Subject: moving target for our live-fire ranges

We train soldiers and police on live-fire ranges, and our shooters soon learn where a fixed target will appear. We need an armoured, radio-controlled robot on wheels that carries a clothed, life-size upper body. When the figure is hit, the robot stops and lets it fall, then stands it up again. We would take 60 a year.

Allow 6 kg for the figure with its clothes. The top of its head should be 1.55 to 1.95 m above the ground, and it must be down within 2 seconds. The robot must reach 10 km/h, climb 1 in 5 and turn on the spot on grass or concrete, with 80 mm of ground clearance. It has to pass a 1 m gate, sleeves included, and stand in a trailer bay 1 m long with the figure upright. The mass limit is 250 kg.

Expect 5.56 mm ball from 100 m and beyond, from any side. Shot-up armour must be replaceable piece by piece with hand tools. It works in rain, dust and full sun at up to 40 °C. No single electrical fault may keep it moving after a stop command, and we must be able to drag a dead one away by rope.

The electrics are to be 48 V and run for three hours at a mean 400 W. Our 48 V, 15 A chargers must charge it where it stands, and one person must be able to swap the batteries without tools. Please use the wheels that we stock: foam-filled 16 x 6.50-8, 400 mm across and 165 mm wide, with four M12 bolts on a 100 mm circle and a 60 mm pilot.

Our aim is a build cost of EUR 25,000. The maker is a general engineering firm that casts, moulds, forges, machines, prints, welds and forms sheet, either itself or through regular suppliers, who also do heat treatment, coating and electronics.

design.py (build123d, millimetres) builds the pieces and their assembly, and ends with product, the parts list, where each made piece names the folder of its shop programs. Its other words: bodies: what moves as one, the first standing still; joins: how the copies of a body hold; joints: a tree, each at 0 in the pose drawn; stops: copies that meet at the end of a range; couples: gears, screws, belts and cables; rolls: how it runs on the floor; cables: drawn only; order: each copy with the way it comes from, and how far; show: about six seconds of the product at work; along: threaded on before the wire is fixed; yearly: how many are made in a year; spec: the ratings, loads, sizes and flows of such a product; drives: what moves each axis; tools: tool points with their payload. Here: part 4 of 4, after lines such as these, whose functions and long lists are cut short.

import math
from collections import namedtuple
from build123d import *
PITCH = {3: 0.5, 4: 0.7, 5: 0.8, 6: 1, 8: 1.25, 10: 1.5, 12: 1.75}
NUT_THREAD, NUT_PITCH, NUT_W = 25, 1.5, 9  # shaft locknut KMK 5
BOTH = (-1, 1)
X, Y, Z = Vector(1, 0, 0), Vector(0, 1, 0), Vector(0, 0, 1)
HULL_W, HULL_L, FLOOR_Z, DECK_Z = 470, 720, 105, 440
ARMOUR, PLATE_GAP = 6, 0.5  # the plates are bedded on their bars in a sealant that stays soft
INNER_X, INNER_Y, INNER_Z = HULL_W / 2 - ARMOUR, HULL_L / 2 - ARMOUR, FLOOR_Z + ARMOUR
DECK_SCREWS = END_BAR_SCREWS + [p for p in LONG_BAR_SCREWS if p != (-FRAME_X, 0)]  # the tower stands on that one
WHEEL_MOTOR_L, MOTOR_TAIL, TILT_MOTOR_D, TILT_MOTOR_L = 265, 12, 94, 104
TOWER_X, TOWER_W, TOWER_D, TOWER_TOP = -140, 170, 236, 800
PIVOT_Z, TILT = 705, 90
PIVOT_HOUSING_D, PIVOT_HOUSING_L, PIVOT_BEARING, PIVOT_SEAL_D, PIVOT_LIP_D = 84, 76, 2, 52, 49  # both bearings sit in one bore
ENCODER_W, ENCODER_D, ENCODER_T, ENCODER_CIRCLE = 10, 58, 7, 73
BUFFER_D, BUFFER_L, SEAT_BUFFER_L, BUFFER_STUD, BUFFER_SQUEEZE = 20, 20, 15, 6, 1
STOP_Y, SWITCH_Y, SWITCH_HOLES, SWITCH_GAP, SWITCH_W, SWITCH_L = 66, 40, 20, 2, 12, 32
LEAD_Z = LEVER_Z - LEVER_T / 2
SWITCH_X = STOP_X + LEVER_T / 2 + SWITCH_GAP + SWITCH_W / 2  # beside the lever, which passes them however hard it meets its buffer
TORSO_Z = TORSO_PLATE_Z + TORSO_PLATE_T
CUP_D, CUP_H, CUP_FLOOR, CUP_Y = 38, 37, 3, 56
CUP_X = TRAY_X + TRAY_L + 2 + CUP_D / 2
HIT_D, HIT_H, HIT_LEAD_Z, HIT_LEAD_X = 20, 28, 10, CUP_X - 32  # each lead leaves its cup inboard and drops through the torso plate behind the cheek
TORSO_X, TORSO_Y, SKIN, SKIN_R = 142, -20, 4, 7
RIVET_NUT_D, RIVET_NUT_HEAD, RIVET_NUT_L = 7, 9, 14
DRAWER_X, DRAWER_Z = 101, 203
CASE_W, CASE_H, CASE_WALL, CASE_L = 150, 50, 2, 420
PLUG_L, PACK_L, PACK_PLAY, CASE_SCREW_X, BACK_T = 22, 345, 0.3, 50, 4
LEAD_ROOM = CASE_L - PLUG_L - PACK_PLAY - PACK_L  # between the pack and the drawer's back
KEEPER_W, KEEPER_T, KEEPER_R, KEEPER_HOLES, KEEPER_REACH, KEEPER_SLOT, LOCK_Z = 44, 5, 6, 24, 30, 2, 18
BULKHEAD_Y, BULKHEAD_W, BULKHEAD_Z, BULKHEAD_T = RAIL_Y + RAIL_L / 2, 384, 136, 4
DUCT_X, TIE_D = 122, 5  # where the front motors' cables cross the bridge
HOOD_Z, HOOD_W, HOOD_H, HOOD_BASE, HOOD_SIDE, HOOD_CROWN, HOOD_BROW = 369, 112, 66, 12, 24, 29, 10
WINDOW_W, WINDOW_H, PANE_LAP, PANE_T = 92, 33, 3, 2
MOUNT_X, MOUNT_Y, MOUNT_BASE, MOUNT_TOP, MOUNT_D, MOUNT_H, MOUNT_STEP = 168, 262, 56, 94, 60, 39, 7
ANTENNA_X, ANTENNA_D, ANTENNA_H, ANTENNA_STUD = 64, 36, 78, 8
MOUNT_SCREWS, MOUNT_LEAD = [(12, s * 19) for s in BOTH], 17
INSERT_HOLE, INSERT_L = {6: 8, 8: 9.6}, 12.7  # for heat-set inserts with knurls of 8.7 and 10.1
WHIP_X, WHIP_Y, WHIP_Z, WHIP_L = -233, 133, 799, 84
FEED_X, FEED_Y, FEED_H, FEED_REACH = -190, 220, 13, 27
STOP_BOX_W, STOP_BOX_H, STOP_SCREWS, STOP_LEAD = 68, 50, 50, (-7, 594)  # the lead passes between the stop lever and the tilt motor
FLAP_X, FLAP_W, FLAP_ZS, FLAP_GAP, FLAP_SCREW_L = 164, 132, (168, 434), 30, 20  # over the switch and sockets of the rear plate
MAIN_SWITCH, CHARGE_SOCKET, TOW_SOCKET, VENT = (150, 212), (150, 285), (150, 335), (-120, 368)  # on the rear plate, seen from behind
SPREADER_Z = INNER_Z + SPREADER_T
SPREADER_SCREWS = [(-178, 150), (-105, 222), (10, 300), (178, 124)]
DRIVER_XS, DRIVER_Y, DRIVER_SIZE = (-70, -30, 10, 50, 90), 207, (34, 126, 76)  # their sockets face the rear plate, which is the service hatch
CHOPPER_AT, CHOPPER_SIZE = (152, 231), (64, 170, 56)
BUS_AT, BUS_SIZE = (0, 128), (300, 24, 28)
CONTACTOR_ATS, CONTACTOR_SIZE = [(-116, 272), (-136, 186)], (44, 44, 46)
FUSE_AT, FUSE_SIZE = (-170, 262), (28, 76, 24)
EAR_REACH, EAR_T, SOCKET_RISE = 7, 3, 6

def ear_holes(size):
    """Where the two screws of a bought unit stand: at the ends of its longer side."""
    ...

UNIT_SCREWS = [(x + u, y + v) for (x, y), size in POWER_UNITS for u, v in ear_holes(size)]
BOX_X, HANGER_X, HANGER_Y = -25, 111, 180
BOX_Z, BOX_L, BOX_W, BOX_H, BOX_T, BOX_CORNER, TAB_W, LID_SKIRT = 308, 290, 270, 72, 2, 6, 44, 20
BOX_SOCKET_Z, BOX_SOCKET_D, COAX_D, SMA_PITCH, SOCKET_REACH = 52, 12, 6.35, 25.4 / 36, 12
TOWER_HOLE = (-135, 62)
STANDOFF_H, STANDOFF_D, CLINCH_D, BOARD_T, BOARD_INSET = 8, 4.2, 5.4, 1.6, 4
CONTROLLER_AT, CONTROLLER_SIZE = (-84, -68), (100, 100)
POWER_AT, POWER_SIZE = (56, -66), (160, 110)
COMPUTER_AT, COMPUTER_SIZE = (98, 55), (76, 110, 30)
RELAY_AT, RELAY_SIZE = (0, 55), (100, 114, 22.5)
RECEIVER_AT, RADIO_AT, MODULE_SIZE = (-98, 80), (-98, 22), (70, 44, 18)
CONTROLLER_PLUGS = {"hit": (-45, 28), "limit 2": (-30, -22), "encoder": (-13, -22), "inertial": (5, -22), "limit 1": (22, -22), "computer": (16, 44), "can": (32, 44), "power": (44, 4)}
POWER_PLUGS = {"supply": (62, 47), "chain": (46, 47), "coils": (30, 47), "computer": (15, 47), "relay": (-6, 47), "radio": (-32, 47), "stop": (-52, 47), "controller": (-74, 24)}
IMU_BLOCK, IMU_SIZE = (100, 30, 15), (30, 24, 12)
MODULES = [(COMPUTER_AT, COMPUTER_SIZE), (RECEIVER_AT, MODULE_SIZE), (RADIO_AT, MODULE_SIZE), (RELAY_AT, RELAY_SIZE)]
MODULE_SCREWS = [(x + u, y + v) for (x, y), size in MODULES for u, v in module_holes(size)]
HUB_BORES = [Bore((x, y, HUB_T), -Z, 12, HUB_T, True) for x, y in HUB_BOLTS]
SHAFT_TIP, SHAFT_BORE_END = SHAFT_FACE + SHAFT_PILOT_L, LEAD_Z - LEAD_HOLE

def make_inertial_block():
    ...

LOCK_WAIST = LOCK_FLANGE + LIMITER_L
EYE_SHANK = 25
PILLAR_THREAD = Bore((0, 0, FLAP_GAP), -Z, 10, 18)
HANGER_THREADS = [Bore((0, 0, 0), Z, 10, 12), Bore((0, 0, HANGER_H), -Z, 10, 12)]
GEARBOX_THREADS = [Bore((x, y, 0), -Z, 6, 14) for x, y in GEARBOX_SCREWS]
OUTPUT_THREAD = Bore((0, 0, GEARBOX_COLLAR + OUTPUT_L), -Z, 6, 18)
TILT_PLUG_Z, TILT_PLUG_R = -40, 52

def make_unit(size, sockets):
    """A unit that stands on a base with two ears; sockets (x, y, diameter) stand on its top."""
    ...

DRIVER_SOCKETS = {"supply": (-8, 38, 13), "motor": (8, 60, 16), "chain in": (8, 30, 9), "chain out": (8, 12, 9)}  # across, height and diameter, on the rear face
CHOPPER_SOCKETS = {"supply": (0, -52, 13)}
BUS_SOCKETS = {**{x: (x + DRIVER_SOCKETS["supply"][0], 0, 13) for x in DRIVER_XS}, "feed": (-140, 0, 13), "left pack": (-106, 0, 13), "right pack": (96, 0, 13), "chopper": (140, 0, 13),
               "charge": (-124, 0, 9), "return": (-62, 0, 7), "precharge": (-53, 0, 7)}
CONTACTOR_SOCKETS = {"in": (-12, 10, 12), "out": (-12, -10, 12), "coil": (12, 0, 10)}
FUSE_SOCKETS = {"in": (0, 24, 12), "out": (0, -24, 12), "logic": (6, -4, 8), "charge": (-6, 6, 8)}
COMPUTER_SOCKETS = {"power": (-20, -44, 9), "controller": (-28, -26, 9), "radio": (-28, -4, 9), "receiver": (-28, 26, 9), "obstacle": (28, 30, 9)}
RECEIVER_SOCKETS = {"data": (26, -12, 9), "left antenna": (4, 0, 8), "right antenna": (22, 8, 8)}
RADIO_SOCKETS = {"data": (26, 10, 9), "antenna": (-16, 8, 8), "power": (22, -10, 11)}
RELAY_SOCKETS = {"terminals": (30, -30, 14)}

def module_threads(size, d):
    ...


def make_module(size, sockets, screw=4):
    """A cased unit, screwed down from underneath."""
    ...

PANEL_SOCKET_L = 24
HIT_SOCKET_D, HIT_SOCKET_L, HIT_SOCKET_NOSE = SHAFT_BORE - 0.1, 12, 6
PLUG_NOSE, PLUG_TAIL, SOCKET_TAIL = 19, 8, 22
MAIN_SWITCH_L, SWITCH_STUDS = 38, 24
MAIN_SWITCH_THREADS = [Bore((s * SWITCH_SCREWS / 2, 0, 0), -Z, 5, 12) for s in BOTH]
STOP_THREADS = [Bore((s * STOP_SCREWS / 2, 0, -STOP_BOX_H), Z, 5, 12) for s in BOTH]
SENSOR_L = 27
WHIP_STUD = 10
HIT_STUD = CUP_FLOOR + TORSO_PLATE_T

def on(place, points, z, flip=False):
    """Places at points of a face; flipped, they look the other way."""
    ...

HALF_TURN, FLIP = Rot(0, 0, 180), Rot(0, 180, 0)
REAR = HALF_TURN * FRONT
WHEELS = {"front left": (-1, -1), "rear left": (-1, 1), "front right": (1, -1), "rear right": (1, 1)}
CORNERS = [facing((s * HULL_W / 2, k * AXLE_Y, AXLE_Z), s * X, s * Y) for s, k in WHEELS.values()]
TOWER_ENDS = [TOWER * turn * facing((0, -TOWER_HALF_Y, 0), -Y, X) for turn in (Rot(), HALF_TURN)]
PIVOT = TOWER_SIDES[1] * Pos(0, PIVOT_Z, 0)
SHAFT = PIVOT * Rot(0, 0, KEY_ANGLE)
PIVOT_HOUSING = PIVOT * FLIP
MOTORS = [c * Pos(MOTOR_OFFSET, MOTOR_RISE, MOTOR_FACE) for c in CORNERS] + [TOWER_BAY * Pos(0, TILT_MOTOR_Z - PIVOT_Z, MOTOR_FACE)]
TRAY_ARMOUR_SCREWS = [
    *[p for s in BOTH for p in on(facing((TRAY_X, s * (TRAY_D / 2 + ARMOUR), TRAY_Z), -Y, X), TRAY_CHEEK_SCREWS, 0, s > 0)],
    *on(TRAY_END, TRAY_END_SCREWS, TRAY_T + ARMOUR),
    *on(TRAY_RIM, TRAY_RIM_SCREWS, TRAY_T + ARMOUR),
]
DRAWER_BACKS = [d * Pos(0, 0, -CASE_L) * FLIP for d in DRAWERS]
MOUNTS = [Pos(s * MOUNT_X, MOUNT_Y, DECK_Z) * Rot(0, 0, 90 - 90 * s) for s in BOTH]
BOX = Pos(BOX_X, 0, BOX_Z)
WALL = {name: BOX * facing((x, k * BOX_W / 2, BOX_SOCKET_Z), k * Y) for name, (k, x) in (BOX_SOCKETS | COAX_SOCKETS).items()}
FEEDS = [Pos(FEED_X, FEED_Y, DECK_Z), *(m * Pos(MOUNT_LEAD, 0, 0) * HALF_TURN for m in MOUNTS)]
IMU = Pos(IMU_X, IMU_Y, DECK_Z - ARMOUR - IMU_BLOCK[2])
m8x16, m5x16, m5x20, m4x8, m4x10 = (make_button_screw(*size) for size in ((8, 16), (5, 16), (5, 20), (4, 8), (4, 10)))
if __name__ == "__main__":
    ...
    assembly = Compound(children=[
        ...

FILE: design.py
        BOX * Pos(*COMPUTER_AT, BOX_T) * make_module(COMPUTER_SIZE, COMPUTER_SOCKETS),  # Computer-1
        BOX * Pos(*RECEIVER_AT, BOX_T) * make_module(MODULE_SIZE, RECEIVER_SOCKETS),  # Satellite receiver-1
        BOX * Pos(*RADIO_AT, BOX_T) * make_module(MODULE_SIZE, RADIO_SOCKETS),  # Radio-1
        BOX * Pos(*RELAY_AT, BOX_T) * make_module(RELAY_SIZE, RELAY_SOCKETS),  # Safety relay-1
        *[p * m4x8 for p in on(BOX, MODULE_SCREWS, 0, True)],  # Module screw
        IMU * make_inertial_block(),  # Inertial block-1
        IMU * FLIP * make_unit(IMU_SIZE, [(0, 0, 9)]),  # Inertial unit-1
        *[p * m4x10 for p in on(IMU, ear_holes(IMU_SIZE), -EAR_T, True)],  # Inertial screw
    ])


# ================================================================ the product
TAN, BLACK, ALUMINIUM = "#d4b26a paint", "blackened steel", "aluminium"
ARMOUR_STEEL = "wear steel 450 HB"
BAR_ALLOY, HARD_ALLOY = "aluminium 6061-T6", "aluminium 7075-T6"


def copies(name, first, last=None):
    return [f"{name}-{n}" for n in range(first, (last or first) + 1)]


def share(name, k, count=1):
    """The k-th set of so many copies, counted from 0."""
    return copies(name, k * count + 1, (k + 1) * count)


def made(material, finish, *names, **more):
    return {name: {"folder": name.lower().replace(" ", "_"), "material": material, "finish": finish, **more} for name in names}


def standard(size, *names, finish=BLACK):
    return {name: {"bought": size, "finish": finish} for name in names}


def bought(what, material, finish, grams, threads=(), **more):
    return {"bought": what, "material": material, "finish": finish, "grams": grams, **({"threads": list(threads)} if threads else {}), **more}


def thread(d, start, end, male=False, pitch=None):
    return {"male": male, "d": d, "pitch": pitch or PITCH[d], "from": [0, 0, start], "to": [0, 0, end]}


def tapped(bores):
    return [{**thread(b.d, 0, 0), "from": list(b.at), "to": list(Vector(b.at) + b.along * b.depth)} for b in bores]


WHEEL_UNIT = "foam-filled turf wheel 16 x 6.50-8, 4 x 100"
WHEEL_MOTOR = "brushless servo gearmotor 48 V 750 W 3200 rpm, planetary gearbox 10:1 for 3 kN of belt pull, encoder, spring brake 24 V 4 Nm"
# The tilt brake slips at 1 x 50 x 2 = 100 N m, under the 118 N m that its belt bears.
TILT_MOTOR = "flat servo actuator 48 V 300 W 3000 rpm, strain wave gearbox size 20, 50:1, cross-roller output bearing for 3 kN of belt pull, encoder, spring brake 24 V 1 Nm"
BEARING, ENCODER = "ball bearing 6206-2RS", "absolute magnetic ring encoder 5 V, bore 30"
BUFFER_THREADS = [thread(6, 0, -BUFFER_STUD, True)]
LIMITER = bought("flanged, knurled compression limiter 6.6 x 9 x 4", "stainless steel 303", "steel", 1)
LOCK = "captive knurled screw M5 with press-in sleeve"
PANEL_THREADS = [thread(22, 0, -16, True, 1.5)]
PANEL_NUT = bought("panel nut M22 x 1.5", "brass C360", "chrome", 12, [thread(22, 0, 6, pitch=1.5)])
MODULE_THREADS = tapped(module_threads(MODULE_SIZE, 4))

# Screws and bolts are bought with a locking and sealing patch on their threads (DIN 267-28).
PIECES = {
    **made(ARMOUR_STEEL, TAN, "Floor plate", "Front plate", "Rear plate", "Side plate", "Deck plate", "Tower end wall", "Tower front wall", "Tower outer wall", "Tower inner wall", "Tower cap", "Top pad",
           "Drawer armour", "Window baffle", "Rear flap", "Cheek armour", "End armour", "Rim armour"),
    **made(BAR_ALLOY, ALUMINIUM, "Long bar", "End bar", "Post", "Tower post", "Tower foot", "Tower head", "Wheel motor plate", "Tilt motor plate", "Wheel jack bar", "Tilt jack bar", "Pivot housing",
           "Outer spacer", "Heat spreader", "Inertial block", "Pole foot"),
    **made(BAR_ALLOY, "black anodised aluminium", "Axle housing"),
    **made(BAR_ALLOY, TAN, "Torso plate"),
    **made(HARD_ALLOY, "grey anodised aluminium", "Large pulley"),
    **made(HARD_ALLOY, ALUMINIUM, "Pulley cap", "Stop lever"),
    **made("aluminium 5052-H32", "black anodised aluminium", "Electronics pan", "Electronics lid"),  # the box hangs in still air and radiates its heat to the hull
    **made("aluminium 5052-H32", ALUMINIUM, "Bulkhead", "Cable bridge"),
    **made("alloy steel 42CrMo4", "zinc steel", "Stub axle", "Pivot shaft"),
    **made("steel C45", BLACK, "Wheel hub", threads=tapped(HUB_BORES)),  # black zinc
    **made("free-cutting steel 11SMnPb30", "steel", "Bearing spacer"),
    **made("alloy steel 42CrMo4", TAN, "Sensor cup", inside="#1b1c20 paint"),
    **made("structural steel S355", TAN, "Tray end", "Tray cheek", "Tray rim", "Tray floor", "Clamp block", "Clamp toe"),
    **made("mild steel S235", TAN, "Whip bracket"),
    **made("mild steel S235", "zinc steel", "Battery keeper"),
    **made("aluminium 6063-T6", ALUMINIUM, "Battery case"),
    **made("PA12", "#17181c plastic", "Battery front", "Battery collar", "Battery back"),
    **made("PA12", TAN, "Hood", "Antenna mount"),
    **made("acetal (POM)", "white plastic", "Battery rail", "Head pin"),
    **made("HDPE", "#dcd9d4 plastic", "Torso"),
    **made("HDPE", "#f7cfd0 plastic", "Head"),
    **made("HDPE", "black plastic", "Pole"),
    **made("rubber EPDM", "black rubber", "Deck gasket"),
    **made("foam", "black foam", "Drawer gasket"),
    **made("FR4", "green", "Controller board", "Power board"),
    **standard("ISO7380 M10x25", "Floor screw", "End screw", "Side screw", "Deck screw", "Tower end screw", "Tower side screw", "Tower cap screw", "Tower foot screw", "Pole screw"),
    **standard("ISO7380 M10x35", "Pad screw"),
    **standard("ISO7380 M10x16", "Hanger screw"),
    **standard("ISO7380 M10x12", "Pan screw"),
    **standard("ISO7380 M8x16", "Tray screw"),
    **standard("ISO7380 M6x25", "Hood screw", finish=TAN),
    **standard("ISO7380 M6x25", "Driver screw"),
    **standard("ISO7380 M6x20", "Pivot screw", "Rail screw", "Bulkhead screw", "Baffle screw"),
    **standard("ISO7380 M6x16", "Housing screw", "Keeper screw", "Mount screw", "Bridge screw"),
    **standard("ISO7380 M6x12", "Spreader screw", "Armour screw", "Tray armour screw"),
    **standard("ISO7380 M5x20", "Torso screw"),
    **standard("ISO7380 M5x16", "Main switch screw", "Stop button screw"),
    **standard("ISO7380 M4x10", "Encoder screw", "Unit screw", "Inertial screw"),
    **standard("ISO7380 M4x8", "Socket screw", "Lid screw", "Module screw"),
    **standard("ISO4762 M8x30", "Plate bolt", "Jack bolt"),
    **standard("ISO4762 M6x50", "Clamp screw", "Jack screw"),
    **standard("ISO4017 M6x50", "Tilt jack screw"),
    **standard("ISO4762 M3x10", "Limit switch screw"),
    **standard("ISO4762 M3x6", "Board screw"),
    **standard("ISO10642 M6x20", "Pulley screw"),
    **standard("ISO10642 M6x25", "Gearbox screw"),
    **standard("TAPPING 3.5x9.5", "Case screw"),
    **standard("TAPPING 3.5x13", "Plug screw"),
    **standard("TAPPING 3.5x19", "Sensor screw", "Front screw"),
    **standard("ISO4017 M12x20", "Wheel bolt with thread lock"),
    **standard("ISO4032 M6", "Whip nut"),
    **standard("ISO4035 M12x1.5", "Vent nut"),
    **standard("ISO4035 M12x1", "Box socket nut", finish="chrome"),
    **standard("ISO7089 M8", "Plate washer", finish="zinc steel"),
    **standard("CLINCH M4", "Clinch nut", finish="zinc steel"),
    **standard("STANDOFF M3x8", "Standoff", finish="zinc steel"),
    **standard("ORING 110x2", "Flange O-ring", finish="black rubber"),
    "Tray dowel": bought("coiled spring pin ISO 8750, 6 x 16", "stainless spring steel 301", "steel", 2),
    "Pole pin": bought("coiled spring pin ISO 8750, 8 x 40", "stainless spring steel 301", "steel", 10),
    "Pad washer": bought("large washer 10.5 x 50 x 4", "mild steel S235", "zinc steel", 59),
    "Tow eye": bought("eye bolt M10 x 25, 2.3 kN", "steel C45", "zinc steel", 115, [thread(10, 0, -EYE_SHANK, True)]),
    "Flap pillar": bought("hexagon pillar M10, 17 x 30, with stud M10 x 25", "steel C45", "zinc steel", 63, [thread(10, 0, -EYE_SHANK, True), *tapped([PILLAR_THREAD])]),
    "Flap screw": bought("knurled thumb screw M10 x 20", "steel C45", "zinc steel", 76, [thread(10, 0, -FLAP_SCREW_L, True)]),
    "Mount insert": bought("heat-set insert M6 x 12.7, knurl 8.7, for a hole of 8", "brass C360", "brass", 3, [thread(6, 0, -INSERT_L)]),
    "Antenna insert": bought("heat-set insert M8 x 12.7, knurl 10.1, for a hole of 9.6", "brass C360", "brass", 3, [thread(8, 0, -INSERT_L)]),
    "Bearing inner ring": bought(BEARING, "bearing steel 100Cr6", "steel", 60),
    "Bearing outer ring": bought(BEARING, "bearing steel 100Cr6", "steel", 140),
    "Circlip": bought("circlip DIN 472, 62 x 2", "spring steel", BLACK, 12, flexible=True),
    "Axle seal": bought("double-lip shaft seal DIN 3760, 38 x 62 x 7", "rubber NBR", "black rubber", 20),
    "Pivot seal": bought("double-lip shaft seal DIN 3760, 38 x 52 x 7", "rubber NBR", "black rubber", 12),
    "Key": bought("parallel key DIN 6885 A, 8 x 7 x 22", "steel C45", "steel", 9),
    "Locknut": bought("shaft nut KMK 5 with locking insert, M25 x 1.5", "steel C45", "steel", 32, [thread(NUT_THREAD, 0, NUT_W, pitch=NUT_PITCH)]),
    "Rim": bought(WHEEL_UNIT, "steel DC01", "#8b909c paint", 2100, inside="#1b1c20 paint"),
    "Tyre": bought(WHEEL_UNIT, "rubber NR", "#8b909c rubber", 3000),
    "Tyre filling": bought(WHEEL_UNIT, "foam", "black foam", 2400),
    "Small pulley": bought("flanged pulley HTD 22-8M-20, hard anodised, bore 20 H7 with keyway", HARD_ALLOY, "grey anodised aluminium", 170),
    "Wheel belt": bought("high-power toothed belt HTD 480-8M-20, 2.1 kN", "rubber CR", "black rubber", 55),
    "Tilt belt": bought("high-power toothed belt HTD 640-8M-20, 2.1 kN", "rubber CR", "black rubber", 72),
    "Wheel gearmotor": bought(WHEEL_MOTOR, "aluminium 6061-T6", "black paint", 5200, tapped(GEARBOX_THREADS)),
    "Wheel gearmotor output": bought(WHEEL_MOTOR, "alloy steel 42CrMo4", "steel", 115, tapped([OUTPUT_THREAD])),
    "Tilt gearmotor": bought(TILT_MOTOR, "aluminium 6061-T6", "black paint", 2900, tapped(GEARBOX_THREADS)),
    "Tilt gearmotor output": bought(TILT_MOTOR, "alloy steel 42CrMo4", "steel", 115, tapped([OUTPUT_THREAD])),
    "Encoder stator": bought(ENCODER, "PA6-GF30", "black plastic", 40),
    "Encoder rotor": bought(ENCODER, "stainless steel 420", "steel", 33),
    "Limit switch": bought("inductive limit switch 12 V PNP, side-sensing, 4 on any metal", "PBT-GF30", "yellow plastic", 12),
    "Stop buffer": bought("polyurethane buffer 20 x 20, 90 Shore A, 3 kN, stud M6 x 6", "TPU", "black rubber", 13, BUFFER_THREADS),
    "Seat buffer": bought("rubber buffer 20 x 15, stud M6 x 6", "rubber NR", "black rubber", 11, BUFFER_THREADS),
    "Clamp buffer": bought("rubber buffer 20 x 20, stud M6 x 6", "rubber NR", "black rubber", 13, BUFFER_THREADS),
    "Hood sleeve": LIMITER,
    "Armour sleeve": LIMITER,
    "Lock sleeve": bought(LOCK, "stainless steel 303", "steel", 3),
    "Lock screw": bought(LOCK, "stainless steel 303", BLACK, 9, [thread(5, -LOCK_WAIST, -LOCK_WAIST - KEEPER_T, True)]),
    "Rivet nut": bought("countersunk blind rivet nut M5, grip 3 to 5.5", "aluminium 5052-H32", ALUMINIUM, 1, [thread(5, 0, RIVET_NUT_L)], set=True),
    "Hit sensor": bought("piezo shock sensor, M6 stud, plug-in lead", "stainless steel 304", BLACK, 55, [thread(6, -CUP_FLOOR, -HIT_STUD, True)]),
    "Lead bush": bought("slit cable bush 3 x 7 x 8", "rubber EPDM", "black rubber", 0.3),
    "Hit socket": bought("sealed keyed socket M8, 4 poles, plain body 13.9, with lead", "brass C360", "chrome", 14),
    "Shirt": bought("long-sleeved combat shirt with zip collar", "fabric", "#2f2f3a fabric", 450),
    "Battery pack": bought("lithium-ion pack 48 V 750 Wh 60 A for parallel use, with protection board on CAN, fuse and thermistor", "PVC", "blue plastic", 4300),
    "Battery plug": bought("blind-mate battery plug, 2 poles 75 A and 3 signal pins", "PA6-GF30", "red plastic", 40),
    "Battery socket": bought("blind-mate battery socket with floating contacts, 2 poles 75 A and 3 signal pins", "PA6-GF30", "red plastic", 55),
    "Pane": bought("coated infrared filter glass 98 x 39 x 2", "glass", "#e8401c plastic", 19),
    "Obstacle sensor": bought("infrared time-of-flight obstacle sensor 12 V 3 W", "aluminium 6061-T6", "black paint", 160),
    "Satellite antenna": bought("helical satellite antenna, M8 stud", "ASA", "white plastic", 45, [thread(8, 0, -ANTENNA_STUD, True)], inside="black plastic"),
    "Whip antenna": bought("whip antenna 900 MHz, M6 stud", "TPU", "black plastic", 25, [thread(6, 0, -WHIP_STUD, True)]),
    "Feed-through": bought("sealed coaxial elbow feed-through, M6", "brass C360", "black paint", 22, [thread(6, 0, -ARMOUR, True)]),
    "Stop button": bought("shrouded emergency stop button in a sealed box 68 x 68 x 50, two break contacts 24 V 3 A", "PA6-GF30", "red plastic", 190, tapped(STOP_THREADS)),
    "Panel nut": PANEL_NUT,
    "Charge socket": bought("sealed keyed panel socket 22 mm with cap, 2 poles 60 V 20 A", "PA6-GF30", "black plastic", 35, PANEL_THREADS),
    "Tow socket": bought("sealed keyed panel socket 22 mm with cap, 3 poles 24 V 5 A", "PA6-GF30", "black plastic", 35, PANEL_THREADS),
    "Vent": bought("membrane pressure vent M12 x 1.5", "stainless steel 316", "steel", 14, [thread(12, 0, -14, True, 1.5)]),
    "Main switch": bought("battery isolator switch 48 V 200 A", "PA6-GF30", "black plastic", 180, tapped(MAIN_SWITCH_THREADS)),
    "Servo driver": bought("servo driver 48 V 25 A (50 A peak), CAN with switchable termination, two-channel safe torque off and safe brake output 24 V, brake release input",
                           "aluminium 6061-T6", "black anodised aluminium", 420, tapped(module_threads(DRIVER_SIZE, 6))),
    "Brake chopper": bought("brake chopper 48 V with resistor 0.6 ohm, on at 56 V, 5 kW for 1 s, 150 W on a heat sink", "aluminium 6061-T6", "black anodised aluminium", 950, tapped(module_threads(CHOPPER_SIZE, 6))),
    "Safety relay": bought("two-channel safety relay 24 V 2 W, to Category 3 of ISO 13849-1, with cross-fault detection and monitored reset, two contacts 6 A, for air up to 70 C", "PA6-GF30", "yellow plastic", 190, tapped(module_threads(RELAY_SIZE, 4))),
    "Contactor": bought("contactor 48 V 200 A with mirror contact, coil 24 V 2 W", "PBT-GF30", "black plastic", 190),
    "Bus block": bought("covered two-pole distribution block 48 V 200 A, each outlet fused", "PA6-GF30", "grey plastic", 470),
    "Main fuse": bought("covered fuse block 58 V, main fuse 125 A, charge fuse 20 A and logic fuse 5 A", "PA6-GF30", "black plastic", 110),
    "Rubber mount": bought("rubber mount 40 x 30, M10 both ends", "rubber NR", "black rubber", 75, tapped(HANGER_THREADS)),
    "Box socket": bought("keyed panel socket M12 x 1 with leads, 4 to 8 poles 4 A", "brass C360", "chrome", 14, [thread(12, 0, -SOCKET_REACH, True, 1)]),
    "Coaxial socket": bought("coaxial bulkhead socket SMA with lead", "brass C360", "brass", 4, [thread(COAX_D, 0, -SOCKET_REACH, True, SMA_PITCH)]),
    "Coaxial nut": bought("nut 1/4-36 for SMA", "brass C360", "brass", 0.4, [thread(COAX_D, 0, 2, pitch=SMA_PITCH)]),
    "Deck grommet": bought("open grommet 36 x 6", "rubber EPDM", "black rubber", 4),
    "Computer": bought("fanless single-board computer 12 V 12 W, for air up to 70 C", "aluminium 6061-T6", "black anodised aluminium", 420, tapped(module_threads(COMPUTER_SIZE, 4))),
    "Satellite receiver": bought("two-antenna RTK satellite receiver 5 V 2 W, for air up to 70 C", "aluminium 6061-T6", "blue paint", 95, MODULE_THREADS),
    "Radio": bought("data radio 900 MHz with a stop channel on two safety contacts, to Category 3 of ISO 13849-1, 12 V 4 W, for air up to 70 C", "aluminium 6061-T6", "grey paint", 95, MODULE_THREADS),
    "Inertial unit": bought("inertial measuring unit 5 V 0.5 W", "aluminium 6061-T6", "orange paint", 25),
}

DRIVES = [*WHEELS, "tilt"]
WHEEL_PEAK, TILT_PEAK = 70, 100  # N m, as the drivers limit them
OUTPUTS = [*copies("Wheel gearmotor output", 1, 4), "Tilt gearmotor output-1"]
CASES = [*copies("Wheel gearmotor", 1, 4), "Tilt gearmotor-1"]
BELTS = [*copies("Wheel belt", 1, 4), "Tilt belt-1"]
AXES = [*(f"{name} wheel" for name in WHEELS), "tilt"]
WELDMENT = ["Tray end-1", "Tray floor-1", "Tray cheek-1", "Tray cheek-2", "Tray rim-1", *copies("Clamp block", 1, 4)]

BODIES = {
    "frame": ["Floor plate-1"],
    **{AXES[k]: [c for name, count in (("Stub axle", 1), ("Bearing inner ring", 2), ("Bearing spacer", 1), ("Key", 2), ("Locknut", 2), ("Large pulley", 1), ("Wheel hub", 1),
                                       ("Wheel bolt with thread lock", 4), ("Rim", 1), ("Tyre", 1), ("Tyre filling", 1)) for c in share(name, k, count)] for k in range(4)},
    "tray": ["Pivot shaft-1", "Hit socket-1", "Tray dowel-1", "Stop lever-1", "Encoder rotor-1", "Bearing spacer-5", "Large pulley-5", "Locknut-9", *share("Key", 4, 2), *share("Bearing inner ring", 4, 2), *WELDMENT,
             *(c for name in ("Tray screw", "Clamp toe", "Clamp screw", "Clamp buffer", "Seat buffer", "Rivet nut", "Torso screw") for c in copies(name, 1, 4)), *copies("Sensor cup", 1, 2), *copies("Hit sensor", 1, 2),
             *copies("Lead bush", 1, 4), *copies("Cheek armour", 1, 2), "End armour-1", "Rim armour-1", *copies("Tray armour screw", 1, len(TRAY_ARMOUR_SCREWS)), "Torso plate-1", "Pole foot-1", "Pole screw-1", "Pole-1", "Pole pin-1", "Torso-1", "Head-1", "Head pin-1", "Shirt-1"],
    **{f"{name} pinion": [OUTPUTS[k], *share("Small pulley", k), *share("Pulley cap", k), *share("Pulley screw", k)] for k, name in enumerate(DRIVES)},
}

SHAFTS = [*copies("Stub axle", 1, 4), "Pivot shaft-1"]
SEATS_OF_BEARINGS = [*(f"Axle housing-{k // 2 + 1}" for k in range(8)), "Pivot housing-1", "Pivot housing-1"]
JOINS = [
    # The outer rings are a light fit in H7, between shoulder, spacer and circlip
    *[[f"Bearing outer ring-{k + 1}", SEATS_OF_BEARINGS[k], "press"] for k in range(10)],
    # Inner rings (k6), keys (P9) and seals (H8) have their interference in their tolerances, and are drawn at size
    *[[f"{name}-{k + 1}", SHAFTS[k // 2], "press"] for name in ("Bearing inner ring", "Key") for k in range(10)],
    *[[f"Axle seal-{n}", f"Axle housing-{n}", "press"] for n in range(1, 5)],
    ["Pivot seal-1", "Pivot housing-1", "press"],
    ["Tray dowel-1", "Pivot shaft-1", "press"],
    ["Hit socket-1", "Pivot shaft-1", "glue"],  # retaining compound, which seals the bore too
    *[[f"Lead bush-{n}", wall, "press"] for n, wall in enumerate(("Sensor cup-1", "Sensor cup-2", "Torso plate-1", "Torso plate-1"), 1)],
    *[[part, cheek, "weld"] for part in ("Tray end-1", "Tray floor-1", "Tray rim-1") for cheek in copies("Tray cheek", 1, 2)],
    *[["Tray floor-1", part, "weld"] for part in ("Tray end-1", "Tray rim-1")],
    *[[f"Clamp block-{k + 1}", f"Tray cheek-{k % 2 + 1}", "weld"] for k in range(4)],
    *[[insert, f"Antenna mount-{k + 1}", "press"] for k in range(2) for insert in share("Mount insert", k, 2) + share("Antenna insert", k)],  # melted in; their knurls are left off
    *[[sleeve, "Hood-1", "press"] for sleeve in copies("Hood sleeve", 1, 2)],
    *[[f"Lock sleeve-{n}", f"Battery front-{n}", "press"] for n in (1, 2)],
    *[[f"Armour sleeve-{k + 1}", f"Battery collar-{k // 2 + 1}", "press"] for k in range(4)],
    *[[nut, "Torso-1", "stake"] for nut in copies("Rivet nut", 1, 4)],
    *[[f"Drawer gasket-{n}", f"Battery collar-{n}", "glue"] for n in (1, 2)],  # self-adhesive
    ["Pane-1", "Front plate-1", "glue"],  # silicone, all round the window
    ["Pole pin-1", "Pole foot-1", "press"],
    ["Head pin-1", "Pole-1", "press"],  # knurled
    ["Shirt-1", "Torso-1", "rests"],  # it is worn: collar and hem keep it on when the torso lies flat
    *[[part, "Electronics pan-1", "press"] for part in copies("Clinch nut", 1, 4) + copies("Standoff", 1, 8)],
]

UP, DOWN, LEFT, RIGHTWARD, AHEAD, BEHIND = Z, -Z, -X, X, -Y, Y


def put(names, way=None, travel=40):
    """One step of the order: the copies, the side that they come from, and how far."""
    names = [names] if isinstance(names, str) else names
    return {"put": names, "from": list(way), "travel": travel} if way else {"put": names}


def group(name, steps, way, travel):
    return [{"group": name, "steps": steps}, put(f"@{name}", way, travel)]


def bearing(n, way, travel):
    return put([f"Bearing inner ring-{n}", f"Bearing outer ring-{n}"], way, travel)


def cartridge(k, out):
    """An axle with its bearings, housing and hub."""
    n, key_side = k + 1, CORNERS[k].x_axis.direction
    return group(f"{DRIVES[k]} cartridge", [
        put(f"Stub axle-{n}"), bearing(2 * n, -out, 110), put(f"Bearing spacer-{n}", -out, 95), put(f"Outer spacer-{n}", -out, 95), bearing(2 * n - 1, -out, 60), put(f"Key-{2 * n - 1}", key_side, 10),
        put(f"Axle housing-{n}", -out, 125), put(f"Flange O-ring-{n}", -out), put(f"Circlip-{n}", out, 60), put(f"Axle seal-{n}", out, 55), put(f"Key-{2 * n}", key_side, 10),
        put(f"Wheel hub-{n}", out, 55), put(f"Locknut-{2 * n}", out, 15),
    ], out, 45) + [put(share("Housing screw", k, 6), -out)]


def motor(k, out, *belt):
    """A jack bar, and a gearmotor with its plate and pulley, bolted to the inner faces of two posts."""
    plate, jack = (f"Wheel motor plate-{k + 1}", f"Wheel jack bar-{k + 1}") if k < 4 else ("Tilt motor plate-1", "Tilt jack bar-1")
    return [put(jack, -out), put(share("Jack bolt", k, 2), -out), *group(f"{DRIVES[k]} motor", [
        put([CASES[k], OUTPUTS[k]]), put(plate, out), put(share("Gearbox screw", k, 4), out),
        put(share("Small pulley", k), out), put(share("Pulley cap", k), out, 10), put(share("Pulley screw", k), out), *belt,
    ], -out, 50), put(share("Plate washer", k, 4), -out, 290), put(share("Plate bolt", k, 4), -out, 310)]


def looped(k):
    """An endless belt is looped over its small pulley's flange; with the motor at the near end of its slots it slides onto the large pulley."""
    return {"put": [BELTS[k]], "in_place": "wound"}


def hull_side(k, out):
    steps = [put(share("Side plate", k)), put(share("Long bar", k, 2), -out), put(share("Post", k, 4), -out), put(share("Side screw", k, 12), out)]
    for corner in (2 * k, 2 * k + 1):
        steps += [*cartridge(corner, out), put(share("Large pulley", corner), -out, 50), put(f"Locknut-{2 * corner + 1}", -out, 20), *motor(corner, out, looped(corner)), put(share("Jack screw", corner), UP, 100)]
    return group(f"{('left', 'right')[k]} side", steps, out, 340)


def drawer(k):
    side, screws = ("left", "right")[k], share("Case screw", k, 8)
    return group(f"{side} drawer", [
        put(share("Battery collar", k)), put(share("Armour sleeve", k, 2), BEHIND), put(share("Drawer armour", k), AHEAD), put(share("Armour screw", k, 2), BEHIND),
        put(share("Battery front", k), AHEAD), put(share("Front screw", k, 4), BEHIND), put(share("Lock sleeve", k), DOWN, 15), put(share("Drawer gasket", k), BEHIND, 30), put(share("Battery case", k), BEHIND, 30),
        *group(f"{side} pack", [put(share("Battery back", k)), put(share("Battery plug", k), BEHIND), put(share("Plug screw", k, 2), BEHIND), put(share("Battery pack", k), AHEAD)], BEHIND, CASE_L),
        put(screws[::2], DOWN), put(screws[1::2], UP),
    ], AHEAD, CASE_L + 40) + [put(share("Lock screw", k), DOWN)]  # from here on it stays in its sleeve


KEY_SIDE = SHAFT.x_axis.direction
TOWER_STEPS = [
    put("Tower inner wall-1"),
    *group("pivot housing", [put("Pivot housing-1"), bearing(10, LEFT, 85), put("Pivot seal-1", RIGHTWARD, 10)], LEFT, 15),
    put(copies("Pivot screw", 1, 6), RIGHTWARD),
    put("Pivot shaft-1", RIGHTWARD, 180), put("Tray dowel-1", RIGHTWARD, 20),
    put("Bearing spacer-5", LEFT, 140), put("Outer spacer-5", LEFT, 140), bearing(9, LEFT, 105), put("Circlip-5", LEFT, 85),
    put(["Encoder rotor-1", "Encoder stator-1"], LEFT, 90), put(copies("Encoder screw", 1, 2), LEFT),
    put("Key-10", KEY_SIDE, 10), put("Stop lever-1", LEFT, 80), put("Key-9", KEY_SIDE, 10), put("Large pulley-5", LEFT, 50), put("Locknut-9", LEFT, 20),
    put("Hit socket-1", RIGHTWARD, 20),  # its lead leaves by the shaft's cross hole, over which the rings and the lever have passed by now
    put(copies("Tower post", 3, 4), LEFT), put("Tower foot-1", DOWN),
    *group("tower head", [put("Tower head-1"), put(copies("Stop buffer", 1, 2), DOWN), put(copies("Limit switch", 1, 2), DOWN), put(copies("Limit switch screw", 1, 4), DOWN)], UP, 60),
    put(share("Tower side screw", 1, 8), RIGHTWARD),
    *group("tilt drive", [put(copies("Tower post", 1, 2)), *motor(4, LEFT)], LEFT, 170), looped(4),
    put("Tower outer wall-1", LEFT), put(share("Tower side screw", 0, 8), LEFT), put(copies("Tilt jack screw", 1, 2), UP, 230),
    *group("tower front wall", [put("Tower front wall-1"), put("Stop button-1", AHEAD, 50), put(copies("Stop button screw", 1, 2), BEHIND)], AHEAD, 50), put(share("Tower end screw", 0, 6), AHEAD),
    put("Tower end wall-1", BEHIND),
    *group("whip", [put("Whip bracket-1"), put("Whip antenna-1", UP), put("Whip nut-1", DOWN, 12)], BEHIND, 20), put(share("Tower end screw", 1, 6), BEHIND),
    put("Tower cap-1", UP), put(copies("Tower cap screw", 1, 4), UP), put("Top pad-1", UP), put("Pad washer-1", UP), put("Pad screw-1", UP),
]
# The box is wired and closed on the bench.
BOX_STEPS = [
    put("Electronics pan-1"), put(copies("Clinch nut", 1, 2), RIGHTWARD, 10), put(copies("Clinch nut", 3, 4), LEFT, 10), put(copies("Standoff", 1, 8), DOWN),
    put(["Controller board-1", "Power board-1"], UP, 80), put(copies("Board screw", 1, 8), UP, 80),
    put(["Computer-1", "Satellite receiver-1", "Radio-1", "Safety relay-1"], UP, 80), put(copies("Module screw", 1, len(MODULE_SCREWS)), DOWN),
    put(copies("Box socket", 1, 6), AHEAD), put(copies("Box socket nut", 1, 6), BEHIND, 15),
    put(copies("Box socket", 7, 10) + copies("Coaxial socket", 1, 3), BEHIND), put(copies("Box socket nut", 7, 10) + copies("Coaxial nut", 1, 3), AHEAD, 15),
    put("Electronics lid-1", UP), put(copies("Lid screw", 1, 2), LEFT), put(copies("Lid screw", 3, 4), RIGHTWARD),
    put(copies("Rubber mount", 1, 4), UP), put(copies("Pan screw", 1, 4), DOWN),
]
# The leads of tower, antennas and inertial unit are plugged into the box before the deck goes on.
DECK_STEPS = [
    put("Deck plate-1"), put("Deck grommet-1", UP, 12), put(copies("Feed-through", 1, 3), UP),
    *group("tower", TOWER_STEPS, UP, 40), put(copies("Tower foot screw", 1, 4), DOWN),
    *(step for k in range(2) for step in group(f"antenna {k + 1}", [
        put(share("Antenna mount", k)), put(share("Mount insert", k, 2), DOWN), put(share("Antenna insert", k), UP), put(share("Satellite antenna", k), UP)], UP, 25)),
    put(copies("Mount screw", 1, 4), DOWN),
    *group("inertial unit", [put("Inertial block-1"), put("Inertial unit-1", DOWN), put(copies("Inertial screw", 1, 2), DOWN)], DOWN, 20),
    *group("electronics box", BOX_STEPS, DOWN, 60), put(copies("Hanger screw", 1, 6), UP),
]
MANNEQUIN_STEPS = [
    put("Torso plate-1"),
    *group("pole", [put("Pole foot-1"), put("Pole-1", UP, 80), put("Pole pin-1", AHEAD, 50)], UP, 20), put("Pole screw-1", DOWN),
    put(copies("Sensor cup", 1, 2), UP), put(copies("Hit sensor", 1, 2), UP, 50), put(copies("Lead bush", 1, 2), LEFT, 10), put(copies("Lead bush", 3, 4), UP, 10),
    *group("torso", [put("Torso-1"), put(copies("Rivet nut", 1, 4), DOWN, 20)], UP, 900), put(copies("Torso screw", 1, 4), DOWN), put("Head-1", UP, 110), put("Head pin-1", RIGHTWARD, 115),
]
ORDER = [
    put("Floor plate-1"),
    *group("front sill", [put("End bar-1"), put(copies("Battery keeper", 1, 2), BEHIND, 80), put(copies("Keeper screw", 1, 4), BEHIND)], UP, 20),
    put("End bar-2", UP), put(copies("Floor screw", 1, 4), DOWN),
    *group("battery bay", [
        put("Bulkhead-1"), put(copies("Battery socket", 1, 2), BEHIND), put(copies("Socket screw", 1, 4), BEHIND), put(copies("Battery rail", 1, 4), AHEAD), put(copies("Bulkhead screw", 1, 4), BEHIND),
        put("Cable bridge-1", UP, 60), put("Bridge screw-1", LEFT), put("Bridge screw-2", RIGHTWARD),
    ], UP, 40),
    put(copies("Rail screw", 1, 12), DOWN),
    *group("power stage", [put("Heat spreader-1"), put([*copies("Contactor", 1, 2), "Bus block-1", "Main fuse-1"], UP), put(copies("Unit screw", 1, len(UNIT_SCREWS)), UP, 90)], UP, 130),
    put(copies("Spreader screw", 1, len(SPREADER_SCREWS)), DOWN), put("Brake chopper-1", UP), put(copies("Driver screw", 11, 12), DOWN),
    *hull_side(0, LEFT), *hull_side(1, RIGHTWARD), put(copies("Floor screw", 5, 14), DOWN),
    *group("front lintel", [put("End bar-3"), put("Window baffle-1", BEHIND), put(copies("Baffle screw", 1, 2), BEHIND)], UP, 100), put("End bar-4", UP),
    *group("front", [put("Front plate-1"), put("Pane-1", AHEAD), put("Hood-1", AHEAD), put(copies("Hood sleeve", 1, 2), AHEAD), put("Obstacle sensor-1", BEHIND), put(copies("Sensor screw", 1, 2), BEHIND)], AHEAD, 50),
    put(share("End screw", 0, 8), AHEAD), put(copies("Hood screw", 1, 2), AHEAD),
    put("Deck gasket-1", UP), *group("deck", DECK_STEPS, UP, 150), put(copies("Deck screw", 1, len(DECK_SCREWS)), UP),
    # Through the open rear the drivers go in, and they and the box are plugged to the hull's cables.
    {"put": copies("Servo driver", 1, 5), "path": [list(UP * 30), list(BEHIND * 230)]}, put(copies("Driver screw", 1, 10), DOWN),
    *group("rear", [
        put("Rear plate-1"), put(["Charge socket-1", "Tow socket-1", "Vent-1"], BEHIND), put([*copies("Panel nut", 1, 2), "Vent nut-1"], AHEAD), put("Main switch-1", AHEAD), put(copies("Main switch screw", 1, 2), BEHIND),
    ], BEHIND, 50),
    put(copies("End screw", 9, 12) + copies("Tow eye", 1, 2) + copies("Flap pillar", 1, 2), BEHIND), put("Rear flap-1", BEHIND), put(copies("Flap screw", 1, 2), BEHIND),
    *group("tray", [put(WELDMENT[1]), put(WELDMENT[0], LEFT), put(WELDMENT[4], RIGHTWARD), put(WELDMENT[2], AHEAD), put(WELDMENT[3], BEHIND), put(WELDMENT[5:], UP, 60)], RIGHTWARD, 20),
    {"put": copies("Tray screw", 1, 2), "path": [list(RIGHTWARD * 25), list(UP * 60)]}, put(copies("Tray screw", 3, 4), RIGHTWARD, 360), put(copies("Seat buffer", 1, 4), UP),
    put("Cheek armour-1", AHEAD), put(copies("Tray armour screw", 1, 3), AHEAD), put("Cheek armour-2", BEHIND), put(copies("Tray armour screw", 4, 6), BEHIND),
    put("End armour-1", RIGHTWARD, 360), put(copies("Tray armour screw", 7, 8), RIGHTWARD, 360), put("Rim armour-1", RIGHTWARD), put(copies("Tray armour screw", 9, 11), RIGHTWARD),
    *(step for k, (s, _) in enumerate(WHEELS.values()) for step in (put([*share("Rim", k), *share("Tyre", k), *share("Tyre filling", k)], s * X, 130), put(share("Wheel bolt with thread lock", k, 4), s * X, 80))),
    *drawer(0), *drawer(1),
    *group("mannequin", MANNEQUIN_STEPS, UP, 60),
    *(step for n in range(1, 5) for step in group(f"clamp {n}", [put(f"Clamp toe-{n}"), put(f"Clamp buffer-{n}", DOWN)], UP, 22)),
    *({"put": [f"Clamp screw-{n}"], "path": [list(DOWN * 55), list(way * 120)]} for n, way in ((1, AHEAD), (2, BEHIND))),  # between the tower and the cheek's armour
    put(copies("Clamp screw", 3, 4), DOWN, 55),
    {"put": ["Shirt-1"], "along": "Torso-1"},  # pulled over the head with its zip open
]


def lead(d, finish, *corners, moving=0):
    """A cable along straight runs, with bends of over three diameters; its first corners may ride on the tray."""
    corners = [Vector(c) for c in corners]
    ways = [(b - a).normalized() for a, b in zip(corners, corners[1:])]
    through = [(0, corners[0], ways[0])]
    for k, (a, b) in enumerate(zip(ways, ways[1:]), 1):
        reach = max(3.1 * d * math.tan(math.radians(a.get_angle(b)) / 2), d)
        through += [(k, corners[k] - a * reach, a), (k, corners[k] + b * reach, b)]
    through.append((len(ways), corners[-1], ways[-1]))
    return {"d": d, "finish": finish, "through": [["tray" if k < moving else "frame", [round(v, 2) for v in p], [round(v, 3) for v in way]] for k, p, way in through]}


def socket(at, size, place, base=SPREADER_Z):
    return Vector(at[0] + place[0], at[1] + place[1], base + size[2] + SOCKET_RISE)


def rising(point, z):
    """From a socket straight up to that level."""
    return [point, Vector(point.X, point.Y, z)]


def falling(point, z):
    return rising(point, z)[::-1]


def arch(d, finish, a, b, z):
    return lead(d, finish, *rising(a, z), *falling(b, z))


def in_box(at, place, z):
    return Vector(BOX_X + at[0] + place[0], at[1] + place[1], BOX_Z + z)


DRIVER = [{name: Vector(x + u, DRIVER_Y + DRIVER_SIZE[1] / 2 + SOCKET_RISE, SPREADER_Z + z) for name, (u, z, _) in DRIVER_SOCKETS.items()} for x in DRIVER_XS]
CONTACTOR = [{name: socket(at, CONTACTOR_SIZE, place) for name, place in CONTACTOR_SOCKETS.items()} for at in CONTACTOR_ATS]
BUS = {name: socket(BUS_AT, BUS_SIZE, place) for name, place in BUS_SOCKETS.items()}
FUSE = {name: socket(FUSE_AT, FUSE_SIZE, place) for name, place in FUSE_SOCKETS.items()}
CONTROLLER = {name: in_box(CONTROLLER_AT, place, STANDOFF_H + BOARD_T) for name, place in CONTROLLER_PLUGS.items()}
POWER = {name: in_box(POWER_AT, place, STANDOFF_H + BOARD_T) for name, place in POWER_PLUGS.items()}
COMPUTER, RECEIVER, RADIO, RELAY = ({name: in_box(at, place, BOX_T + size[2] + SOCKET_RISE) for name, place in sockets.items()}
                                    for (at, size), sockets in zip(MODULES, (COMPUTER_SOCKETS, RECEIVER_SOCKETS, RADIO_SOCKETS, RELAY_SOCKETS)))
TAILS = [(m * Pos(0, 0, -WHEEL_MOTOR_L - MOTOR_TAIL)).position for m in MOTORS[:4]]
TILT_PLUG = (MOTORS[4] * Pos(-TILT_PLUG_R, 0, TILT_PLUG_Z)).position
PACK_Y, POLE_STEP, SWITCH_STUD_Y = BULKHEAD_Y + BULKHEAD_T + SOCKET_TAIL, 5, INNER_Y - MAIN_SWITCH_L
SWITCH_OUT, SWITCH_IN = (Vector(-MAIN_SWITCH[0] + s * SWITCH_STUDS / 2, SWITCH_STUD_Y, MAIN_SWITCH[1]) for s in BOTH)
CHARGE, TOW = ((REAR * Pos(*at, ARMOUR - PANEL_SOCKET_L)).position for at in (CHARGE_SOCKET, TOW_SOCKET))
BUTTON = (TOWER_ENDS[0] * Pos(*STOP_LEAD, ARMOUR)).position
SWITCH_BACK = TOWER_X + SWITCH_X + SWITCH_W / 2
DUCT_Z = 239  # on the cable bridge, between the batteries and the motors
TURN_Y = 342  # where the drivers' cables turn, with room for their plugs before it
OVER_LID_Z, PLUG_ROOM = 392, 45
RED, BLACK_WIRE, ORANGE, GREY, VIOLET = "red rubber", "black rubber", "orange rubber", "grey rubber", "violet rubber"


def spot(place, x=0, y=0, z=0):
    return (place * Pos(x, y, z)).position


def pack_pole(side, pole, reach):
    x = side * DRAWER_X + pole * POLE_STEP
    return [(x, PACK_Y, DRAWER_Z), (x, PACK_Y + reach, DRAWER_Z)]


def from_behind(point, z, y=TURN_Y):
    """Down from that level behind the drivers, and forward into a socket."""
    return [(point.X, y, z), (point.X, y, point.Z), point]


def motor_cable(k, driver, *between):
    plug, x = DRIVER[driver]["motor"], math.copysign(DUCT_X + 2, TAILS[k].X)
    return lead(9, ORANGE, TAILS[k], (x, TAILS[k].Y, TAILS[k].Z), (x, TAILS[k].Y, DUCT_Z), *between, *from_behind(plug, DUCT_Z))


def plugged(name, reach=PLUG_ROOM, x=0, y=0):
    """Out of a plug on the electronics box."""
    return [spot(WALL[name], z=SOCKET_REACH + z) + (x, 0, y) for z in (0, reach)]


def inside(d, finish, name, plug, level, x=0):
    """From the back of a socket in the box's wall to a board or a unit."""
    return lead(d, finish, *(spot(WALL[name], z=-SOCKET_REACH - z) + X * x for z in (0, 3 * d)), *falling(plug, level))

def down_the_tower(x, y, name):
    """Through the deck's grommet and over the box to its front wall."""
    plug, turn = plugged(name)
    return [*((TOWER_HOLE[0] + x, TOWER_HOLE[1] + y, z) for z in (DECK_Z + 18, OVER_LID_Z)), (turn.X, -BOX_W / 2 + 20, OVER_LID_Z), (turn.X, turn.Y, OVER_LID_Z), turn, plug]


def hit_lead(s):
    """From its cup, through the torso plate and under it to the socket in the pivot."""
    y, z, nose = s * CUP_Y, TORSO_Z + HIT_LEAD_Z, spot(SHAFT, z=SHAFT_TIP + HIT_SOCKET_NOSE) + Y * s * 1.4
    return lead(2.5, GREY, (CUP_X - HIT_D / 2, y, z), (HIT_LEAD_X, y, z), (HIT_LEAD_X, y, PIVOT_Z - 2), (TORSO_X + 50, y, PIVOT_Z - 2), nose + X * PLUG_ROOM, nose, moving=6)


def coax(k, name, level, reach):
    """From under a feed-through to the box's rear wall."""
    plug, turn = plugged(name, reach)
    return lead(3, BLACK_WIRE, *rising(spot(FEEDS[k], z=-ARMOUR), level), (turn.X, turn.Y, level), turn, plug)


# Rails
#   48 V pack: two packs in parallel, 60 A each -> drawer plugs -> main switch -> fuse block (125 A, logic 5 A); 10 mm2 from each pack, then 16 mm2.
#     They are charged in place, with 15 A from the charge socket through the fuse block (20 A). Neither pole is tied to the hull.
#   48 V drive: fuse -> two contactors in series -> bus block -> five drivers, 75 A rated, and limited by them to 120 A; 2 x 4 mm2 and 40 A fuse to each.
#     What the packs refuse in braking, or cannot get with the contactors open, the chopper turns into heat in the floor: 56 V on 0.6 ohm is 5.2 kW, against 4.7 kW at the most.
#   48 V logic: logic fuse -> power board, 1 A; for a moment 2.5 A more, when its relay, a slow fuse and 22 ohms precharge the bus.
#   24 V 0.4 A: power board -> safety relay, the board's three relays, the contactor coils and the drivers' safety inputs.
#   12 V 2 A: power board -> computer (which feeds the obstacle sensor and the receiver), radio, limit switches.
#   5 V 0.5 A: power board -> controller board, ring encoder, inertial unit.
#   24 V 2 A from outside: tow socket -> the wheel drivers' release inputs, which lift the four brakes with all else dead, while the button in that lead is held.
# Stop circuit
#   Each of the safety relay's two channels runs through one contact of the stop button, one of the radio (stop or lost link) and one of the watchdog's relay.
#   Each of its two outputs feeds one contactor and one safety input of every driver. Either one falling takes the torque away and drops the brakes, whatever the bus voltage.
#   It stays off until the controller resets it: on the operator's command, with the bus measured at nine tenths, and through both contactors' mirror contacts.
#   The controller reads back the loop, the outputs and the voltage on both sides of the contactors.
# Loads and inputs
#   Each motor with its brake and encoder: its own driver (brake output 24 V, halved once lifted), by one orange hybrid cable with 3 x 2.5 mm2; 34 A peak at a wheel, 12 A at the tilt.
#   Drivers and packs: one CAN bus, terminated in the last driver and the left battery socket. The drivers' violet chain also carries the safety and release pairs.
#     The packs report charge and temperature, and the controller slows down from 50 C in them.
#   Ring encoder, two limit switches, two hit sensors, inertial unit: controller board, by grey leads.
#   Obstacle sensor, receiver, radio: computer. Two satellite antennas: receiver. Whip: radio. There is no fan.
#   The lamp on each board is for service, with the box open.
# Each cable is drawn by its shortest way. Its plugs and ties, the putty that closes the deck's grommet round it,
# and the slack that lets the rear plate and the mannequin be set aside are left off
HULL_CABLES = [
    *[lead(7, finish, *(spot(back, pole * POLE_STEP, 0, z) for z in (-LEAD_ROOM, BACK_T - PLUG_TAIL))) for back in DRAWER_BACKS for pole, finish in ((-1, RED), (1, BLACK_WIRE))],
    *[lead(3, VIOLET, *(spot(back, 12, 0, z) for z in (-LEAD_ROOM, BACK_T - PLUG_TAIL))) for back in DRAWER_BACKS],
    lead(7, RED, *pack_pole(-1, 1, 42), SWITCH_IN + (-3.5, -86, 0), SWITCH_IN - X * 3.5),
    lead(7, RED, *pack_pole(1, 1, 56), (-88, PACK_Y + 56, DRAWER_Z), SWITCH_IN + (3.5, -74, 0), SWITCH_IN + X * 3.5),
    *[lead(7, BLACK_WIRE, *pack_pole(s, -1, BUS_AT[1] - PACK_Y), BUS[name]) for s, name in ((-1, "left pack"), (1, "right pack"))],
    lead(7.5, RED, SWITCH_OUT, (SWITCH_OUT.X, FUSE["in"].Y, SWITCH_OUT.Z), FUSE["in"] + Z * 16, FUSE["in"]),
    *[arch(7.5, RED, a, b, 196) for a, b in ((FUSE["out"], CONTACTOR[0]["in"]), (CONTACTOR[0]["out"], CONTACTOR[1]["in"]), (CONTACTOR[1]["out"], BUS["feed"]))],
    *[lead(9, BLACK_WIRE, *rising(BUS[x], 215), *from_behind(driver["supply"], 215)) for x, driver in zip(DRIVER_XS, DRIVER)],
    arch(8, BLACK_WIRE, BUS["chopper"], socket(CHOPPER_AT, CHOPPER_SIZE, CHOPPER_SOCKETS["supply"]), 208),
    lead(4, RED, CHARGE - X * 3, CHARGE + (-3, -22, 0), *falling(FUSE["charge"], 235)),
    lead(4, BLACK_WIRE, CHARGE + X * 3, CHARGE + (3, -30, 0), (-143, 268, 236), *falling(BUS["charge"], 236)),
    motor_cable(0, 3, (DUCT_X, -85, DUCT_Z), (DRIVER[3]["motor"].X, 40, DUCT_Z)),
    motor_cable(1, 4, (DRIVER[4]["motor"].X, 280, DUCT_Z)),
    motor_cable(2, 1, (-DUCT_X, -85, DUCT_Z), (DRIVER[1]["motor"].X, 40, DUCT_Z)),
    motor_cable(3, 0, (DRIVER[0]["motor"].X, 276, DUCT_Z)),
    lead(5, VIOLET, *plugged("chain", 160, -2), (116, TURN_Y, 360), (116, TURN_Y, 152), DRIVER[4]["chain in"] + Y * 30, DRIVER[4]["chain in"]),
    *[lead(5, VIOLET, a, a + Y * 40, b + Y * 40, b) for a, b in ((right["chain out"], left["chain in"]) for left, right in zip(DRIVER, DRIVER[1:]))],
    lead(4, GREY, TOW, TOW - Y * 22, (-110, 314, 305), (-110, 314, DRIVER[0]["chain out"].Z), DRIVER[0]["chain out"] + Y * 38, DRIVER[0]["chain out"]),
    lead(3, VIOLET, *plugged("chain", 60, 3), (160, 207, 360), (160, 207, 240), *pack_pole(1, 2.6, 30)[::-1]),
    lead(3, VIOLET, *pack_pole(1, -2.6, 12), *pack_pole(-1, 2.6, 12)[::-1]),
    lead(3, RED, *plugged("supply", 108, -3.2), *falling(FUSE["logic"], 300)),
    lead(3, BLACK_WIRE, *plugged("supply", 112), (-136, 258, 226), *falling(BUS["return"], 226)),
    lead(3, RED, *plugged("supply", 112, 3.2), (-130, 260, 228), *falling(BUS["precharge"], 228)),
    lead(5, GREY, *plugged("coils", 116), *falling(CONTACTOR[0]["coil"] + Y * 2.5, 300)),
    arch(4, GREY, CONTACTOR[0]["coil"] - Y * 2.5, CONTACTOR[1]["coil"], 190),
    lead(4, GREY, *((x, SENSOR_L / 2 - INNER_Y, HOOD_Z) for x in (WINDOW_W / 2 + 2, 136)), (136, 192, HOOD_Z), *plugged("obstacle")[::-1]),
]
DECK_CABLES = [
    lead(8, ORANGE, TILT_PLUG, TILT_PLUG + Y * 31, (-133, 71, 464), (-133, 71, 398), (DRIVER[2]["motor"].X, 215, 398), *from_behind(DRIVER[2]["motor"], 385)),
    lead(4, GREY, *(spot(PIVOT_HOUSING, -x, 0, PIVOT_HOUSING_L + 3) for x in (ENCODER_D / 2 + 13, 58)), (-114, 58, 640), (-114, 58, 500), *down_the_tower(7, -5, "encoder")),
    lead(3, GREY, (SWITCH_BACK, SWITCH_Y, 756), (-106, SWITCH_Y, 756), (-106, 66, 720), (-106, 66, 500), *down_the_tower(11, 1, "limit 1")),
    lead(3, GREY, (SWITCH_BACK, -SWITCH_Y, 756), (-94, -SWITCH_Y, 756), (-94, 52, 756), (-104, 52, 640), (-104, 52, 490), *down_the_tower(2, -10, "limit 2")),
    lead(4, GREY, BUTTON, (-147, 54, BUTTON.Z), (-147, 54, 490), *down_the_tower(-6, -8, "stop")),
    *map(hit_lead, BOTH),
    # through the hollow shaft, out of the lever, and in a slack loop down the tower
    lead(3, GREY, spot(SHAFT, 4.5, 0, SHAFT_TIP - HIT_SOCKET_L), spot(SHAFT, 4.5, 0, LEAD_Z), spot(SHAFT, -44, 0, LEAD_Z), (-157, 0, 610), (-157, 0, 585), (-157, 60, 560), (-157, 60, 490), *down_the_tower(-10, 0, "hit"), moving=3),
    lead(4, GREY, *rising(spot(IMU * FLIP, z=IMU_SIZE[2] + SOCKET_RISE), 386), plugged("inertial")[1] + Z * 26, *plugged("inertial")[::-1]),
    *[lead(3, BLACK_WIRE, *(spot(m, x, 0, z) for x, z in ((ANTENNA_X, MOUNT_H - ANTENNA_STUD), (ANTENNA_X, 24), (50, FEED_H), (MOUNT_LEAD + FEED_REACH, FEED_H)))) for m in MOUNTS],
    lead(3.5, BLACK_WIRE, (WHIP_X, WHIP_Y, WHIP_Z - WHIP_STUD), (WHIP_X, WHIP_Y, 745), (-239, 135, 610), (-250, 178, 505), (-262, FEED_Y, 478), (-262, FEED_Y, DECK_Z + FEED_H), spot(FEEDS[0], -FEED_REACH, 0, FEED_H)),
    coax(0, "whip", 414, 65), coax(1, "left antenna", 414, 80), coax(2, "right antenna", 414, 65),
]
BOX_CABLES = [
    *[inside(4, GREY, name, CONTROLLER[name], level) for name, level in (("hit", 360), ("limit 2", 350), ("encoder", 350), ("inertial", 350), ("limit 1", 350))],
    *[inside(4, finish, name, POWER[name], level) for name, finish, level in (("stop", GREY, 372), ("supply", RED, 368), ("coils", GREY, 377))],
    inside(4, VIOLET, "chain", POWER["chain"], 350, 2),
    inside(4, VIOLET, "chain", CONTROLLER["can"], 360, -2),
    inside(4, GREY, "obstacle", COMPUTER["obstacle"], 362),
    inside(3, BLACK_WIRE, "whip", RADIO["antenna"], 350),
    *[inside(3, BLACK_WIRE, name, RECEIVER[name], 350) for name in ("left antenna", "right antenna")],
    arch(4, RED, POWER["computer"], COMPUTER["power"], 360),
    arch(5, RED, POWER["radio"], RADIO["power"], 352),
    arch(6, GREY, POWER["relay"], RELAY["terminals"], 358),
    arch(4, RED, POWER["controller"], CONTROLLER["power"], 336),
    *[arch(4, GREY, a, COMPUTER[name], level) for a, name, level in ((CONTROLLER["computer"], "controller", 379), (RADIO["data"], "radio", 374), (RECEIVER["data"], "receiver", 359))],
]

product = {
    "name": "Armoured mobile robotic training target",
    "yearly": 60,
    "pieces": PIECES,
    "bodies": BODIES,
    "joins": JOINS,
    "joints": [
        *[{"name": AXES[k], "type": "hinge", "on": "frame", "moves": AXES[k], "at": list(CORNERS[k].position), "axis": [1, 0, 0]} for k in range(4)],
        {"name": "tilt", "type": "hinge", "on": "frame", "moves": "tray", "at": list(PIVOT.position), "axis": [-1, 0, 0], "range": [0, TILT]},
        *[{"name": f"{name} pinion", "type": "hinge", "on": "frame", "moves": f"{name} pinion", "at": list(m.position), "axis": [1, 0, 0]} for name, m in zip(DRIVES, MOTORS)],
    ],
    "stops": [{"joint": "tilt", "at": at, "between": ["Stop lever-1", buffer]} for at, buffer in ((0, "Stop buffer-2"), (TILT, "Stop buffer-1"))],
    "couples": [{"follows": f"{name} pinion", "drive": AXES[k], "between": [*share("Small pulley", k), *share("Large pulley", k)], "belt": BELTS[k]} for k, name in enumerate(DRIVES)],
    "drives": [
        *[{"joint": AXES[k], "by": [CASES[k], OUTPUTS[k]], "rated": 37, "peak": WHEEL_PEAK, "speed": 960, "brake": True} for k in range(4)],
        {"joint": "tilt", "by": [CASES[4], OUTPUTS[4]], "rated": 56, "peak": TILT_PEAK, "speed": 90, "brake": True},
    ],
    "tools": [{"on": "Torso plate-1", "at": [TORSO_X, TORSO_Y, TORSO_Z + 420], "payload_kg": 6}],
    "rolls": {"along": [0, -1, 0], "wheels": [[AXES[k], f"Tyre-{k + 1}"] for k in range(4)]},  # straight ahead; it steers by driving its sides at different speeds
    "cables": HULL_CABLES + DECK_CABLES + BOX_CABLES,
    "order": ORDER,
    "show": [
        {"move": {"roll": 900}, "seconds": 1.5},
        {"move": {"tilt": TILT}, "seconds": 1.7},
        {"move": {"tilt": 0}, "seconds": 1.7},
        {"move": {"roll": 0}, "seconds": 1.5},
    ],
    "spec": {"grams": 200000, "volts": 48, "watts": 400, "run_hours": 3,
             "loads": [{"joint": AXES[0], "newton_metres": WHEEL_PEAK}, {"joint": "tilt", "newton_metres": TILT_PEAK}]},
}
